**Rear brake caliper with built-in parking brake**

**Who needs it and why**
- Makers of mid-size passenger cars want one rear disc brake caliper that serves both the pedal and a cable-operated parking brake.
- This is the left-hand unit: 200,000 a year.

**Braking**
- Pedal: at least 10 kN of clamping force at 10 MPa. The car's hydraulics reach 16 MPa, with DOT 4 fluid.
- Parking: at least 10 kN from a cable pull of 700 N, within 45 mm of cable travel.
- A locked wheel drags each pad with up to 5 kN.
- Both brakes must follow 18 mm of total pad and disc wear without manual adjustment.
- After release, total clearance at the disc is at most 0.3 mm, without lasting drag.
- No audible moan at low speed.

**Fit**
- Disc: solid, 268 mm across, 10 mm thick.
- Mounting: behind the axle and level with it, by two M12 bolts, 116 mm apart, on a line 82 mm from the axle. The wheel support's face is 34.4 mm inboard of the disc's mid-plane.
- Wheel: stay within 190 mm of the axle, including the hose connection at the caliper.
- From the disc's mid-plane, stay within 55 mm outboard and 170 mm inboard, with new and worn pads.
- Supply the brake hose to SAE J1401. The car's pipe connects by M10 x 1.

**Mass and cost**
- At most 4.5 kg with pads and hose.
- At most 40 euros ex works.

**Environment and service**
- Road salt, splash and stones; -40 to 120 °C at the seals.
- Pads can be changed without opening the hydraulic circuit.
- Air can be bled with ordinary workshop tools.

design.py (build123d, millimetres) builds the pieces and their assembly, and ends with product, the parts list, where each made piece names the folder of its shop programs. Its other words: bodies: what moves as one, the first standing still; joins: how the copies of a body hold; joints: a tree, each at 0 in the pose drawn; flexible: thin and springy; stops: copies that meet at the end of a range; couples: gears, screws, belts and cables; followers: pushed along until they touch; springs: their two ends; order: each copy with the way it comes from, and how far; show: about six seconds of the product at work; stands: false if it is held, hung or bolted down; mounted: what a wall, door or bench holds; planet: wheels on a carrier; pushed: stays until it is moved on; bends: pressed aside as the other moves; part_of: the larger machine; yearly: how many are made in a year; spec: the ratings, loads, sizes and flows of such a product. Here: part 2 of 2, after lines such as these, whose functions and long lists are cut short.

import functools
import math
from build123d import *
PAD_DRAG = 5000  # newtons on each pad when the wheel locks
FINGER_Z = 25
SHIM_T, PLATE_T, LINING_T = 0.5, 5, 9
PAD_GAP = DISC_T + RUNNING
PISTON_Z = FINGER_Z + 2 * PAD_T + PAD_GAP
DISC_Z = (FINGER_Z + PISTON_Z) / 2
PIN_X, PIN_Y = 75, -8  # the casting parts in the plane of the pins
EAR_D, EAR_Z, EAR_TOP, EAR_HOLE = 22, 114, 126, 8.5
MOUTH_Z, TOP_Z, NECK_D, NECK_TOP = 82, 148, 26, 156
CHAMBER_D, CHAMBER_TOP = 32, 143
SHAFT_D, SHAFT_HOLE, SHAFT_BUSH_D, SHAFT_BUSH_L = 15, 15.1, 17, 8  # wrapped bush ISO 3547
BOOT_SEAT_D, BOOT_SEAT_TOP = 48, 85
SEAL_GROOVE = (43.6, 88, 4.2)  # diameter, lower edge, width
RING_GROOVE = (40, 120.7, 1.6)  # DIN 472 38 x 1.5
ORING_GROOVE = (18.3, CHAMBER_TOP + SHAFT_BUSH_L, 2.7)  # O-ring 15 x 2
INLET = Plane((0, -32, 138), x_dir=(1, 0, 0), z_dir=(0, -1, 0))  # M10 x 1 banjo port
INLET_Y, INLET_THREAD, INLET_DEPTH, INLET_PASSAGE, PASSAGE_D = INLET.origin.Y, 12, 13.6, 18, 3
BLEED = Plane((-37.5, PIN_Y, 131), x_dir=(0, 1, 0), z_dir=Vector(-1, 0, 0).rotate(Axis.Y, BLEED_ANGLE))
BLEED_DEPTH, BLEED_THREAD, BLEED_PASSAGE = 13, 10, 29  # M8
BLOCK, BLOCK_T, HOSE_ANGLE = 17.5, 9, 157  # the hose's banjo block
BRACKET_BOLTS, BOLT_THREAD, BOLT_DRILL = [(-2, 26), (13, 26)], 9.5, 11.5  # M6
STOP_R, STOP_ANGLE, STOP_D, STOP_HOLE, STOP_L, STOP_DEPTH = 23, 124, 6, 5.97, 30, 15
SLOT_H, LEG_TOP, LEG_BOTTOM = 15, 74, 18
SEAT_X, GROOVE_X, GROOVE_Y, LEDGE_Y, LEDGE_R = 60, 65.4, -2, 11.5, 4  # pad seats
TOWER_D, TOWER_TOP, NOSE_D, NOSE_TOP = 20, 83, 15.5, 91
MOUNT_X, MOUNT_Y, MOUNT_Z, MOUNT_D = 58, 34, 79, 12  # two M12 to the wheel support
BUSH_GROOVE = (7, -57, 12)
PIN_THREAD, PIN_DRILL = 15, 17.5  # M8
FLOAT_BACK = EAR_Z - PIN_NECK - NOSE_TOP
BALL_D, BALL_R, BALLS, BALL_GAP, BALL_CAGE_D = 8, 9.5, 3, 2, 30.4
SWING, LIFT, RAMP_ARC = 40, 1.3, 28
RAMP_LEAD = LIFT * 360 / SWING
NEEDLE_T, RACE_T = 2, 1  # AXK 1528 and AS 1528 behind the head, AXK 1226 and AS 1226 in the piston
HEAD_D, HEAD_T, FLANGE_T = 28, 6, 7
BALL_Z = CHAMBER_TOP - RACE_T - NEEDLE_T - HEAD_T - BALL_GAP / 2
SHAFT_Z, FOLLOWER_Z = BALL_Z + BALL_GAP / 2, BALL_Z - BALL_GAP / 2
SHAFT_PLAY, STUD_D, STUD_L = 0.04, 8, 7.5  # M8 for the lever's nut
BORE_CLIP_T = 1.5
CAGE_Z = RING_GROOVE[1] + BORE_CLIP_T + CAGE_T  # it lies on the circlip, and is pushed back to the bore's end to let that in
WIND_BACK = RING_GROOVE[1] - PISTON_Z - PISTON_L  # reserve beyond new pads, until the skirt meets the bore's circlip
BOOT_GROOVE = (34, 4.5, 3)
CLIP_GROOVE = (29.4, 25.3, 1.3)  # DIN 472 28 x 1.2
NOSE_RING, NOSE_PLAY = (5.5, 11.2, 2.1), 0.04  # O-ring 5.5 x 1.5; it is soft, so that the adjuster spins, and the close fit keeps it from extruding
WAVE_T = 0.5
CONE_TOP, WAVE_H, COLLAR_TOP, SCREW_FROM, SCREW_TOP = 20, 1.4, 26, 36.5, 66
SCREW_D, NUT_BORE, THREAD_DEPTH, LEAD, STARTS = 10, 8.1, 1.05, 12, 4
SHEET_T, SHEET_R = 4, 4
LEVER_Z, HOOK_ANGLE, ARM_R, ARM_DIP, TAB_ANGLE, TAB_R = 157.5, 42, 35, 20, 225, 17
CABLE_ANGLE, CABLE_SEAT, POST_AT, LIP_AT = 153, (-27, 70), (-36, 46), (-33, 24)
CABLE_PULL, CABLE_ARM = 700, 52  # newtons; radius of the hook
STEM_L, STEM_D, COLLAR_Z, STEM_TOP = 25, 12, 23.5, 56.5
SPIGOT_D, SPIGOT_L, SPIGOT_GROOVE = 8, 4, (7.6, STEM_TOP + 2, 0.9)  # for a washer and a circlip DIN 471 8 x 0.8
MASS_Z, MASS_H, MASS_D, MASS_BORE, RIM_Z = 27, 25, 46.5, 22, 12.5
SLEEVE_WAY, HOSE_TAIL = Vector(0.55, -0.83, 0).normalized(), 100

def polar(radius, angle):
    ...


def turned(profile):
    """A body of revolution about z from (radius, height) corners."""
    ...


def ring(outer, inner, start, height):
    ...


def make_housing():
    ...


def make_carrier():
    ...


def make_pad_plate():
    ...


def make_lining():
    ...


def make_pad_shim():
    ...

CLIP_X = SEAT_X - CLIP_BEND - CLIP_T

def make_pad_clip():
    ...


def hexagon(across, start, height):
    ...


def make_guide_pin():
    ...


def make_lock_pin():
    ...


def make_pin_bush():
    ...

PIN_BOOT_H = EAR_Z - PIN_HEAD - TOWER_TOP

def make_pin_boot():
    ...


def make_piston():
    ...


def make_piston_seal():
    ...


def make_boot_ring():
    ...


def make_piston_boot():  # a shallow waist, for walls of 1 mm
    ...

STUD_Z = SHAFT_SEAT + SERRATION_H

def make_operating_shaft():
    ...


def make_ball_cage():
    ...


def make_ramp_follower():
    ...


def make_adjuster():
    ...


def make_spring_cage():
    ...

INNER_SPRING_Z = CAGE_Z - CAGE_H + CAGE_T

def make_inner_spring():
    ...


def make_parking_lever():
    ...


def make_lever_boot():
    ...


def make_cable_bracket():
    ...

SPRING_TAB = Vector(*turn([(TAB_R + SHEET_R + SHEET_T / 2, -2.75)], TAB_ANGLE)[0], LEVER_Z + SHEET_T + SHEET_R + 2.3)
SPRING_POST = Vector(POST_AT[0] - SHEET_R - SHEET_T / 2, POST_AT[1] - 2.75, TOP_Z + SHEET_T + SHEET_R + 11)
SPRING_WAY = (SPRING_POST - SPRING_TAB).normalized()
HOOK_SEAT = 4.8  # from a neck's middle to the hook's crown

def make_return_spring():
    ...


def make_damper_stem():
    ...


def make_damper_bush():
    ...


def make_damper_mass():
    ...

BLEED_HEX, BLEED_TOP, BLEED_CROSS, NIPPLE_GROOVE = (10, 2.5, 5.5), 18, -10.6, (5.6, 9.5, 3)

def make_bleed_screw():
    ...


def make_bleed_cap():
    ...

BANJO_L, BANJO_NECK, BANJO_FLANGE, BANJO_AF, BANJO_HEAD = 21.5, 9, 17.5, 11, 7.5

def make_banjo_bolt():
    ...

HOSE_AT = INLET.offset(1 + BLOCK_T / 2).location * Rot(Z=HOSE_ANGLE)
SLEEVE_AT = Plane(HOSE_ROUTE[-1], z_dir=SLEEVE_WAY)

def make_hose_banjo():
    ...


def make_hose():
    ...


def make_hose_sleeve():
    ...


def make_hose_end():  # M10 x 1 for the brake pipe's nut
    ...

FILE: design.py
def make_flange_bolt():  # DIN 6921 M8 x 25
    with BuildPart() as bolt:
        add(turned([(0, -25), (3.2, -25), (4, -24), (4, 0), (8.7, 0), (8.7, 1.2), (6.5, 2.3), (0, 2.3)]))
        add(Rot(Z=30) * hexagon(13, 2.3, 5.8))
    return bolt.part

def make_hex_bolt():  # ISO 4017 M6 x 12
    with BuildPart() as bolt:
        add(turned([(0, -12), (2.4, -12), (3, -11.4), (3, 0), (0, 0)]))
        add(hexagon(10, 0, 4))
    return bolt.part


def make_lever_nut():  # ISO 4035 M8
    with BuildPart() as nut:
        add(hexagon(13, 0, 4))
        add(turned([(STUD_D / 2, 0), (6.5, 0), (7.9, 0.8), (7.9, 3.2), (6.5, 4), (STUD_D / 2, 4)]), mode=Mode.INTERSECT)
    return nut.part


def make_stop_pin():  # ISO 8734
    return turned([(0, 0), (STOP_D / 2 - 0.3, 0), (STOP_D / 2, 1.2), (STOP_D / 2, STOP_L, 0.5), (0, STOP_L)])


def make_circlip(groove, thickness, lug, back, hole, gap):  # DIN 472, sprung into its groove
    with BuildPart() as clip:
        with BuildSketch():
            Circle(groove / 2)
            with Locations((0, -0.2 * back)):
                Circle(groove / 2 - 0.8 * back, mode=Mode.SUBTRACT)
            with PolarLocations(groove / 2 - lug / 2, 2, -90 - gap, 2 * gap, endpoint=True):
                Circle(lug / 2 - 0.1)
                Circle(hole / 2, mode=Mode.SUBTRACT)
            Polygon((0, 0), polar(groove, -90 - gap + 7), polar(groove, -90 + gap - 7), align=None, mode=Mode.SUBTRACT)
        extrude(amount=thickness)
    return clip.part


def make_damper_circlip():  # DIN 471, sprung into its groove
    r, lug, back = SPIGOT_GROOVE[0] / 2, 3.2, 1.5
    with BuildPart() as clip:
        with BuildSketch():
            with Locations((0, 0.2 * back)):
                Circle(r + 0.8 * back)
            with Locations((0, -r - 0.5)):
                RectangleRounded(6.6, 2 * lug - 1, 1.2)
            with Locations((-2.1, -r - 1.6), (2.1, -r - 1.6)):
                Circle(0.6, mode=Mode.SUBTRACT)
            Circle(r, mode=Mode.SUBTRACT)
            Rectangle(1.8, r + lug + 1, align=(Align.CENTER, Align.MAX), mode=Mode.SUBTRACT)
        extrude(amount=0.8)
    return clip.part


def make_wave_spring():
    rise = (WAVE_H - WAVE_T) / 2
    rims = [Edge.make_spline([(*polar(r, a), rise + rise * math.cos(math.radians(3 * a))) for a in range(0, 360, 10)], periodic=True) for r in (10.7, 12.8)]
    with BuildPart() as spring:
        extrude(Face.make_surface_from_curves(*rims), amount=WAVE_T, dir=(0, 0, 1))
    return spring.part


if __name__ == "__main__":
    pads = [Pos(Z=PISTON_Z - SHIM_T - PLATE_T), Pos(Z=FINGER_Z + SHIM_T + PLATE_T) * Rot(Y=180)]
    clip_at = Plane((CLIP_X, 0, 0), x_dir=(0, 1, 0), z_dir=(1, 0, 0)).location
    left, right = Pos(-PIN_X, PIN_Y), Pos(PIN_X, PIN_Y)
    in_piston, damper = Pos(Z=PISTON_Z), right * Pos(Z=EAR_TOP)
    plate, lining, shim, clip, pin_boot = make_pad_plate(), make_lining(), make_pad_shim(), make_pad_clip(), make_pin_boot()
    race, copper, ball, bolt = ring(26, 12, 0, RACE_T), ring(14, 10.2, 0, 1), Sphere(BALL_D / 2), make_hex_bolt()
    race_z = CONE_TOP + NEEDLE_T
    assembly = Compound(children=[
        Pos() * make_carrier(),  # Carrier-1
        Pos() * make_housing(),  # Housing-1
        *[Pos(Z=DISC_Z) * Rot(Y=a) * clip_at * clip for a in (0, 180)],  # Pad clip
        *[at * plate for at in pads],  # Pad plate
        *[at * lining for at in pads],  # Lining
        *[at * Pos(Z=PLATE_T) * shim for at in pads],  # Pad shim
        left * Pos(Z=EAR_Z) * make_guide_pin(),  # Guide pin-1
        right * Pos(Z=EAR_Z) * Rot(Z=30) * make_lock_pin(),  # Lock pin-1
        right * Pos(Z=EAR_Z + BUSH_GROOVE[1]) * make_pin_bush(),  # Pin bush-1
        *[at * Pos(Z=TOWER_TOP) * pin_boot for at in (left, right)],  # Pin boot
        left * Pos(Z=EAR_TOP) * make_flange_bolt(),  # Flange bolt-1
        damper * make_damper_stem(),  # Damper stem-1
        damper * Pos(Z=COLLAR_Z) * make_damper_bush(),  # Damper bush-1
        damper * Pos(Z=MASS_Z) * make_damper_mass(),  # Damper mass-1
        damper * Pos(Z=STEM_TOP) * ring(24, 8.4, 0, 2),  # Damper washer-1
        damper * Pos(Z=SPIGOT_GROOVE[1]) * Rot(Z=180) * make_damper_circlip(),  # Damper circlip-1
        in_piston * make_piston(),  # Piston-1
        Pos(Z=SEAL_GROOVE[1]) * make_piston_seal(),  # Piston seal-1
        Pos(Z=MOUTH_Z) * make_piston_boot(),  # Piston boot-1
        Pos(Z=MOUTH_Z) * make_boot_ring(),  # Boot ring-1
        in_piston * make_adjuster(),  # Adjuster-1
        in_piston * Pos(Z=NOSE_RING[1] + NOSE_RING[2] / 2) * Torus(NOSE_RING[0] / 2 + 0.75, 0.75),  # Adjuster O-ring-1
        Pos(Z=SHAFT_Z + HEAD_T) * ring(HEAD_D, SHAFT_D, 0, NEEDLE_T),  # Needle bearing-1
        Pos(Z=CHAMBER_TOP - RACE_T) * ring(HEAD_D, SHAFT_D, 0, RACE_T),  # Race washer-1
        in_piston * Pos(Z=CONE_TOP) * ring(26, 12, 0, NEEDLE_T),  # Adjuster bearing-1
        *[in_piston * Pos(Z=z) * race for z in (race_z, race_z + RACE_T + WAVE_H)],  # Adjuster race
        in_piston * Pos(Z=race_z + RACE_T) * make_wave_spring(),  # Wave spring-1
        in_piston * Pos(Z=race_z + 2 * RACE_T + WAVE_H) * make_circlip(CLIP_GROOVE[0], 1.2, 4.8, 2.9, 2, 22),  # Piston circlip-1
        Pos(Z=FOLLOWER_Z) * make_ramp_follower(),  # Ramp follower-1
        Pos(Z=INNER_SPRING_Z) * make_inner_spring(),  # Inner spring-1
        Pos(Z=CAGE_Z) * make_spring_cage(),  # Spring cage-1
        Pos(Z=RING_GROOVE[1]) * make_circlip(RING_GROOVE[0], BORE_CLIP_T, 5.4, 3.7, 2.5, 20),  # Bore circlip-1
        *[Pos(*polar(BALL_R, k * 360 / BALLS), BALL_Z) * ball for k in range(BALLS)],  # Ball
        Pos(Z=BALL_Z) * make_ball_cage(),  # Ball cage-1
        Pos(Z=SHAFT_Z) * make_operating_shaft(),  # Operating shaft-1
        Pos(Z=CHAMBER_TOP) * ring(SHAFT_BUSH_D, SHAFT_D, 0, SHAFT_BUSH_L),  # Shaft bush-1
        Pos(Z=ORING_GROOVE[1] + ORING_GROOVE[2] / 2) * Torus(SHAFT_D / 2 + 1, 1),  # Shaft O-ring-1
        Pos(Z=TOP_Z) * make_cable_bracket(),  # Cable bracket-1
        *[Pos(*at, TOP_Z + SHEET_T) * bolt for at in BRACKET_BOLTS],  # Bracket bolt
        Pos(*polar(STOP_R, STOP_ANGLE), TOP_Z - STOP_DEPTH) * make_stop_pin(),  # Stop pin-1
        Pos(Z=NECK_TOP) * make_lever_boot(),  # Lever boot-1
        Pos(Z=LEVER_Z) * make_parking_lever(),  # Parking lever-1
        Pos(Z=LEVER_Z + SHEET_T) * ring(16, 8.4, 0, 1.6),  # Lever washer-1
        Pos(Z=LEVER_Z + SHEET_T + 1.6) * Rot(Z=30) * make_lever_nut(),  # Lever nut-1
        Plane(SPRING_TAB - SPRING_WAY * HOOK_SEAT, x_dir=SPRING_WAY.cross(Vector(0, 0, 1)), z_dir=SPRING_WAY).location * make_return_spring(),  # Return spring-1
        BLEED.location * make_bleed_screw(),  # Bleed screw-1
        BLEED.offset(NIPPLE_GROOVE[1]).location * make_bleed_cap(),  # Bleed cap-1
        *[INLET.offset(z).location * copper for z in (0, 1 + BLOCK_T)],  # Copper ring
        INLET.offset(2 + BLOCK_T).location * Rot(Z=HOSE_ANGLE) * make_banjo_bolt(),  # Banjo bolt-1
        HOSE_AT * make_hose_banjo(),  # Hose banjo-1
        Pos() * make_hose(),  # Hose-1
        SLEEVE_AT.location * make_hose_sleeve(),  # Hose sleeve-1
        SLEEVE_AT.offset(HOSE_TAIL).location * make_hose_end(),  # Hose end-1
    ])


def made(folder, material, finish, **more):
    return {"folder": folder, "material": material, "finish": finish, **more}


def thread(male, d, pitch, start, end):
    return {"male": male, "d": d, "pitch": pitch, "from": list(start), "to": list(end)}


def put(names, way, travel, **more):
    return {"put": names.split(", "), "from": list(way), "travel": travel, **more}


def joint(name, kind, on, moves, span, **more):
    return {"name": name, "type": kind, "on": on, "moves": moves, "at": [0, 0, 0], "axis": [0, 0, 1], "range": span, **more}


ABOVE, BELOW, FRONT = (0, 0, 1), (0, 0, -1), (0, -1, 0)
EPDM, E_COAT, HOSE = ("rubber EPDM", "black rubber"), "#5f594f paint", "brake hose assembly SAE J1401, 1/8 in bore, 10 mm banjo to M10 x 1, with sleeve"
BALL_NAMES = [f"Ball-{k + 1}" for k in range(BALLS)]

product = {
    "name": "Rear floating brake caliper with parking lever",
    "yearly": 200000,
    "part_of": "rear disc brake of a car", "stands": False, "mounted": ["Carrier-1"],
    "pieces": {
        # The iron is EN-GJS-500-7, and its paint an e-coat
        "Carrier": made("carrier", "ductile iron", E_COAT, threads=[thread(False, MOUNT_D, 1.75, (x, MOUNT_Y, MOUNT_Z), (x, MOUNT_Y, DISC_Z + SLOT_H / 2)) for x in (-MOUNT_X, MOUNT_X)]),
        "Housing": made("housing", "ductile iron", E_COAT, threads=[
            thread(False, 10, 1, INLET.origin, INLET.offset(-INLET_THREAD).origin), thread(False, 8, 1.25, BLEED.origin, BLEED.offset(-BLEED_THREAD).origin)]),
        "Pad clip": made("pad_clip", "stainless spring steel 301", "stainless steel", flexible=True),
        "Pad plate": made("pad_plate", "structural steel S355", "blackened steel"),  # phosphated; the paint goes on the finished pad
        "Lining": made("lining", "bakelite", "#4a403c plastic"),
        "Pad shim": made("pad_shim", "stainless spring steel 301", "stainless steel"),
        "Guide pin": made("guide_pin", "bolt steel 23MnB4", "zinc steel", threads=[thread(False, 8, 1.25, (0, 0, 0), (0, 0, -PIN_THREAD))]),
        "Lock pin": made("lock_pin", "bolt steel 23MnB4", "zinc steel", threads=[thread(False, 8, 1.25, (0, 0, 0), (0, 0, -PIN_THREAD))]),
        "Pin bush": made("pin_bush", *EPDM),
        "Pin boot": made("pin_boot", "rubber EPDM", "dark grey rubber"),
        "Damper stem": made("damper_stem", "bolt steel 23MnB4", "zinc steel", threads=[thread(True, 8, 1.25, (0, 0, -2), (0, 0, -STEM_L))]),
        "Damper bush": made("damper_bush", *EPDM),
        "Damper mass": made("damper_mass", "cast iron", "dark grey paint"),
        "Piston": made("piston", "cold-heading steel C10C", "chrome"),
        "Piston seal": made("piston_seal", *EPDM),
        "Piston boot": made("piston_boot", *EPDM),
        "Boot ring": made("boot_ring", "steel DC01", "blackened steel"),
        "Adjuster": made("adjuster", "alloy steel 42CrMo4", "bright steel"),
        "Ramp follower": made("ramp_follower", "case-hardening steel 16MnCr5", "bright steel"),
        "Inner spring": made("inner_spring", "spring steel", "spring steel"),
        "Spring cage": made("spring_cage", "steel DC01", "bright steel"),
        "Ball cage": made("ball_cage", "PA6-GF30", "white plastic"),

        "Operating shaft": made("operating_shaft", "case-hardening steel 16MnCr5", "zinc steel",
                                threads=[thread(True, STUD_D, 1.25, (0, 0, STUD_Z + 1.5), (0, 0, STUD_Z + STUD_L))]),
        "Cable bracket": made("cable_bracket", "structural steel S355", E_COAT),
        "Lever boot": made("lever_boot", *EPDM),
        "Parking lever": made("parking_lever", "structural steel S355", "#38383a paint"),
        "Return spring": made("return_spring", "spring steel", "zinc steel"),
        "Bleed screw": made("bleed_screw", "bolt steel 23MnB4", "zinc steel", threads=[thread(True, 8, 1.25, (0, 0, 1), (0, 0, -8))]),
        "Bleed cap": made("bleed_cap", "rubber EPDM", "dark grey rubber"),
        "Banjo bolt": made("banjo_bolt", "bolt steel 23MnB4", "zinc steel", threads=[thread(True, 10, 1, (0, 0, -BANJO_NECK), (0, 0, -BANJO_L))]),
        "Flange bolt": {"bought": "hex flange bolt M8 x 25, class 10.9, zinc plated, DIN 6921", "material": "steel, class 10.9", "finish": "zinc steel", "grams": 19, "threads": [thread(True, 8, 1.25, (0, 0, -2.5), (0, 0, -25))]},
        "Bracket bolt": {"bought": "ISO4017 M6x12"},
        "Lever washer": {"bought": "ISO7089 M8"},
        "Lever nut": {"bought": "ISO4035 M8"},
        "Shaft bush": {"bought": f"wrapped composite bush {SHAFT_D} x {SHAFT_BUSH_D} x {SHAFT_BUSH_L}", "material": "mild steel strip with sintered bronze and PTFE lining", "finish": "tin-plated steel", "grams": 3},
        "Stop pin": {"bought": f"hardened dowel pin {STOP_D} m6 x {STOP_L}, steel, ISO 8734", "material": "hardened steel, 60 HRC", "finish": "ground steel", "grams": 6.66},
        "Ball": {"bought": f"BALL {BALL_D}"},
        "Shaft O-ring": {"bought": "ORING 15x2", "material": "rubber EPDM, 90 Shore A"},  # hard, so that it does not extrude between shaft and housing
        "Adjuster O-ring": {"bought": "ORING 5.5x1.5", "material": "rubber EPDM, 70 Shore A"},
        "Damper washer": {"bought": "large washer ISO 7093 M8, 8.4 x 24 x 2", "material": "steel", "finish": "zinc steel", "grams": 6},

        "Damper circlip": {"bought": "shaft circlip DIN 471 8 x 0.8, groove 7.6 x 0.9", "material": "stainless spring steel", "finish": "stainless steel", "grams": 0.24, "flexible": True},
        "Needle bearing": {"bought": "needle thrust bearing AXK 1528, 15 x 28 x 2", "material": "bearing steel 100Cr6", "finish": "bright steel", "grams": 4},
        "Race washer": {"bought": "thrust bearing washer AS 1528, 15 x 28 x 1", "material": "bearing steel 100Cr6", "finish": "ground steel", "grams": 3.4},
        "Adjuster bearing": {"bought": "needle thrust bearing AXK 1226, 12 x 26 x 2", "material": "bearing steel 100Cr6", "finish": "bright steel", "grams": 3.4},
        "Adjuster race": {"bought": "thrust bearing washer AS 1226, 12 x 26 x 1", "material": "bearing steel 100Cr6", "finish": "ground steel", "grams": 3},
        "Wave spring": {"bought": "wave spring washer 25.6 x 21.4 x 0.5, 2 high, 80 N at 1.4", "material": "spring steel", "finish": "spring steel", "grams": 0.6},
        "Piston circlip": {"bought": "bore circlip DIN 472 28 x 1.2, groove 29.4 x 1.3", "material": "spring steel", "finish": "blackened spring steel", "grams": 1.8, "flexible": True},
        "Bore circlip": {"bought": "bore circlip DIN 472 38 x 1.5, groove 40 x 1.6", "material": "spring steel", "finish": "blackened spring steel", "grams": 3.9, "flexible": True},
        "Copper ring": {"bought": "flat sealing ring DIN 7603 10 x 14 x 1, copper, for M10", "material": "copper, annealed", "finish": "copper", "grams": 0.6},
        "Hose banjo": {"bought": HOSE, "material": "steel", "finish": "zinc steel", "grams": 30},
        "Hose": {"bought": HOSE, "material": "rubber EPDM with braid", "finish": "dark grey rubber", "grams": 65, "flexible": True},
        "Hose sleeve": {"bought": HOSE, "material": "rubber EPDM", "finish": "grey rubber", "grams": 7},
        "Hose end": {"bought": HOSE, "material": "steel", "finish": "zinc steel", "grams": 34, "threads": [thread(False, 10, 1, (0, 0, 16), (0, 0, 5))]},
    },
    "bodies": {
        "carrier": ["Carrier-1", "Pad clip-1", "Pad clip-2"],
        "housing": [f"{name}-1" for name in (
            "Housing", "Guide pin", "Lock pin", "Pin bush", "Flange bolt", "Damper stem", "Damper bush", "Damper mass", "Damper washer", "Damper circlip", "Piston seal", "Piston boot", "Boot ring", "Inner spring", "Spring cage",
            "Bore circlip", "Needle bearing", "Race washer", "Shaft bush", "Shaft O-ring", "Cable bracket", "Bracket bolt", "Stop pin", "Lever boot", "Return spring", "Copper ring",
            "Banjo bolt", "Hose banjo", "Hose", "Hose sleeve", "Hose end")] + ["Bracket bolt-2", "Copper ring-2"],
        "lever": ["Operating shaft-1", "Parking lever-1", "Lever washer-1", "Lever nut-1"],
        "cage": ["Ball cage-1"], **{name: [name] for name in BALL_NAMES},
        "follower": ["Ramp follower-1"],
        "piston": ["Piston-1", "Piston circlip-1", "Wave spring-1", "Adjuster race-1", "Adjuster race-2", "Adjuster bearing-1"],
        "adjuster": ["Adjuster-1", "Adjuster O-ring-1"],
        "bleeder": ["Bleed screw-1", "Bleed cap-1"],
        "inner pad": ["Pad plate-1", "Lining-1", "Pad shim-1"],
        "outer pad": ["Pad plate-2", "Lining-2", "Pad shim-2"],
    },
    "joins": [  # the bolts, the lever's nut and the damper's stem go in with locking compound
        *[[f"Lining-{k}", f"Pad plate-{k}", how] for k in (1, 2) for how in ("overmould", "glue")], *[[f"Pad shim-{k}", f"Pad plate-{k}", "glue"] for k in (1, 2)],
        ["Damper bush-1", "Damper stem-1", "press"], ["Damper bush-1", "Damper mass-1", "glue"],
        ["Parking lever-1", "Operating shaft-1", "press"], ["Shaft bush-1", "Housing-1", "press"], ["Piston boot-1", "Boot ring-1", "overmould"], ["Piston boot-1", "Housing-1", "press"],
        ["Stop pin-1", "Housing-1", "press"], ["Lever boot-1", "Housing-1", "press"], ["Hose banjo-1", "Hose-1", "crimp"],
        # These rubbers are sprung into grooves, and the boots' other beads likewise into pins and piston
        *[[f"Pin boot-{k}", "Carrier-1", "press"] for k in (1, 2)], ["Pin bush-1", "Lock pin-1", "press"], ["Bleed cap-1", "Bleed screw-1", "press"]],
    "joints": [
        joint("float", "slide", "carrier", "housing", [-FLOAT_BACK, PAD_GAP], holds_by="load"),
        joint("lever", "hinge", "housing", "lever", [0, SWING]),
        joint("cage", "screw", "housing", "cage", [0, SWING / 2], pitch=-RAMP_LEAD),
        *[{"name": name, "type": "hinge", "on": "cage", "moves": name, "at": [*at, BALL_Z], "axis": [*polar(1, k * 360 / BALLS), 0]} for k, name in enumerate(BALL_NAMES) for at in [polar(BALL_R, k * 360 / BALLS)]],
        joint("ramp", "slide", "housing", "follower", [-LIFT, 0]),
        # New linings meet after the disc's gap; as linings and disc wear, piston and adjuster run 20 mm
        joint("piston", "slide", "follower", "piston", [-PAD_GAP, WIND_BACK], holds_by="load"),
        joint("adjuster", "hinge", "piston", "adjuster", [-PAD_GAP * 360 / LEAD, WIND_BACK * 360 / LEAD]),
        joint("bleeder", "screw", "housing", "bleeder", [0, 2520], at=list(BLEED.origin), axis=list(BLEED.z_dir), pitch=1.25, comes_out=True),
        joint("inner pad", "slide", "carrier", "inner pad", [-PAD_GAP, 0], holds_by=["Pad clip-1", "Pad plate-1"]),
        joint("outer pad", "slide", "carrier", "outer pad", [0, PAD_GAP], holds_by=["Pad clip-1", "Pad plate-2"])],
    "stops": [{"joint": "lever", "at": a, "between": ["Parking lever-1", "Stop pin-1"]} for a in (0, SWING)] + [
        {"joint": "adjuster", "at": WIND_BACK * 360 / LEAD, "between": ["Piston-1", "Bore circlip-1"]}],
    "couples": [
        # The balls roll up two helical ramps and wedge them apart
        {"follows": "cage", "drive": "lever", "ratio": 0.5, "between": ["Ball-1", "Ramp follower-1"], "friction": True, "planet": True},
        *[{"follows": name, "drive": "lever", "ratio": -BALL_R / BALL_D, "between": [name, "Operating shaft-1"], "friction": True, "planet": True} for name in BALL_NAMES],
        {"follows": "ramp", "drive": "lever", "ratio": -LIFT / SWING, "between": ["Ramp follower-1", "Ball-1"], "friction": True, "planet": True},
        {"follows": "piston", "drive": "adjuster", "ratio": LEAD / 360, "between": ["Ramp follower-1", "Adjuster-1"], "starts": STARTS}],
    "followers": [
        {"joint": "inner pad", "between": ["Pad shim-1", "Piston-1"], "pushed": True},
        {"joint": "outer pad", "between": ["Pad shim-2", "Housing-1"], "pushed": True}],
    "bends": [[f"Pad clip-{c}", f"Pad plate-{p}"] for c in (1, 2) for p in (1, 2)],
    "springs": [
        # The three boots are bellows that unfold between their beads, with next to no force
        *[{"copy": f"Pin boot-{k}", "from": ["carrier", [x, PIN_Y, TOWER_TOP]], "to": ["housing", [x, PIN_Y, TOWER_TOP + PIN_BOOT_H]]} for k, x in ((1, -PIN_X), (2, PIN_X))],
        {"copy": "Piston boot-1", "from": ["housing", [0, 0, BOOT_SEAT_TOP]], "to": ["piston", [0, 0, PISTON_Z + BOOT_GROOVE[1]]]},
        {"copy": "Inner spring-1", "from": ["housing", [0, 0, INNER_SPRING_Z]], "to": ["follower", [0, 0, FOLLOWER_Z - FLANGE_T]]},
        {"copy": "Return spring-1", "from": ["lever", list(SPRING_TAB - SPRING_WAY * HOOK_SEAT)], "to": ["housing", list(SPRING_POST + SPRING_WAY * HOOK_SEAT)]}],
    "order": [
        {"group": "piston", "steps": [
            {"put": ["Adjuster-1"]}, put("Adjuster O-ring-1", BELOW, 10), put("Piston-1", BELOW, 70), put("Adjuster bearing-1", ABOVE, 60), put("Adjuster race-1", ABOVE, 60),
            put("Wave spring-1", ABOVE, 60), put("Adjuster race-2", ABOVE, 60), put("Piston circlip-1", ABOVE, 60)]},
        {"group": "damper", "steps": [{"put": ["Damper stem-1"]}, put("Damper bush-1", ABOVE, 45), put("Damper mass-1", ABOVE, 45), put("Damper washer-1", ABOVE, 10), put("Damper circlip-1", ABOVE, 10)]},
        {"group": "boot", "steps": [{"put": ["Boot ring-1"]}, put("Piston boot-1", BELOW, 10)]},
        {"group": "caliper", "steps": [
            {"put": ["Housing-1"]}, put("Shaft bush-1", BELOW, 155), put("Shaft O-ring-1", ABOVE, 12), put("Race washer-1", BELOW, 150), put("Needle bearing-1", BELOW, 150), put("Operating shaft-1", BELOW, 175),
            put("Ball cage-1", BELOW, 140), put(", ".join(BALL_NAMES), BELOW, 140), put("Ramp follower-1", BELOW, 140), put("Inner spring-1", BELOW, 130), put("Spring cage-1", BELOW, 130),
            put("Bore circlip-1", BELOW, 130), put("Stop pin-1", ABOVE, 30), put("Cable bracket-1", ABOVE, 30), put("Bracket bolt-1, Bracket bolt-2", ABOVE, 30), put("Lever boot-1", ABOVE, 25),
            put("Parking lever-1", ABOVE, 25), put("Lever washer-1", ABOVE, 15), put("Lever nut-1", ABOVE, 15), put("Return spring-1", ABOVE, 20), put("Piston seal-1", BELOW, 100),
            put("@piston", BELOW, 130, lead=LEAD, at=[0, 0, 0]), put("@boot", BELOW, 90), put("Bleed screw-1", BLEED.z_dir, 25), put("Bleed cap-1", BLEED.z_dir, 15)]},
        # Each lining is hot pressed onto its bare plate over a coat of phenolic adhesive, and the pad is painted afterwards
        *[{"group": f"pad {k}", "steps": [{"put": [f"Pad plate-{k}"]}, put(f"Lining-{k}", (0, 0, -way), 10), put(f"Pad shim-{k}", (0, 0, way), 10)]} for k, way in ((1, 1), (2, -1))],
        {"group": "lock pin", "steps": [{"put": ["Lock pin-1"]}, put("Pin bush-1", BELOW, 25)]},
        {"put": ["Carrier-1"]}, put("Pad clip-1", (-1, 0, 0), 25), put("Pad clip-2", (1, 0, 0), 25), put("Pin boot-1, Pin boot-2", ABOVE, 20),
        put("Guide pin-1", ABOVE, 65), put("@lock pin", ABOVE, 65), put("@pad 1", ABOVE, 35), put("@pad 2", BELOW, 35), put("@caliper", FRONT, 100),
        put("Flange bolt-1", ABOVE, 30), put("@damper", ABOVE, 30), put("Copper ring-1", FRONT, 10), {"put": ["Hose banjo-1", "Hose-1", "Hose sleeve-1", "Hose end-1"], "from": list(FRONT), "travel": 10},
        put("Copper ring-2", FRONT, 10), put("Banjo bolt-1", FRONT, 25)],
    "show": [{"move": {"lever": SWING}, "seconds": 1.2}, {"move": {"lever": 0}, "seconds": 1}, {"move": {"adjuster": -PAD_GAP * 360 / LEAD, "float": PAD_GAP / 2}, "seconds": 2.5}],
    "spec": {
        "mates": [["Housing-1", "M10x1"], ["Carrier-1", "M12"]],
        "work": [{"drive": "lever", "by": "motor", "rated": CABLE_PULL * CABLE_ARM, "out": "ramp", "travel": LIFT, "newtons": 10000}],  # the parking cable drives it
        "loads": [
            {"in": "Housing-1", "bar": 160},
            {"joint": "lever", "newton_metres": CABLE_PULL * CABLE_ARM / 1000},
            *[{"on": "Carrier-1", "newtons": PAD_DRAG, "way": [1, 0, 0], "at": [GROOVE_X, (GROOVE_Y + LEDGE_Y) / 2, z]} for z in (FINGER_Z + 3, PISTON_Z - 3)],
            {"on": "Parking lever-1", "newtons": CABLE_PULL, "way": [*polar(1, CABLE_ANGLE), 0], "at": [*polar(CABLE_ARM, HOOK_ANGLE), LEVER_Z + 7]},
            {"on": "Cable bracket-1", "newtons": CABLE_PULL, "way": [*polar(-1, CABLE_ANGLE), 0], "at": [*(Vector(CABLE_SEAT) + Vector(polar(6, CABLE_ANGLE)))][:2] + [TOP_Z + 17]}],
        "flows": [{"of": "brake fluid", "bar": 160, "in": list(SLEEVE_AT.offset(HOSE_TAIL + 2).origin), "out": list(BLEED.offset(BLEED_TOP - 2).origin), "open": {"bleeder": 540}, "shut": {"bleeder": 0}}]},
}
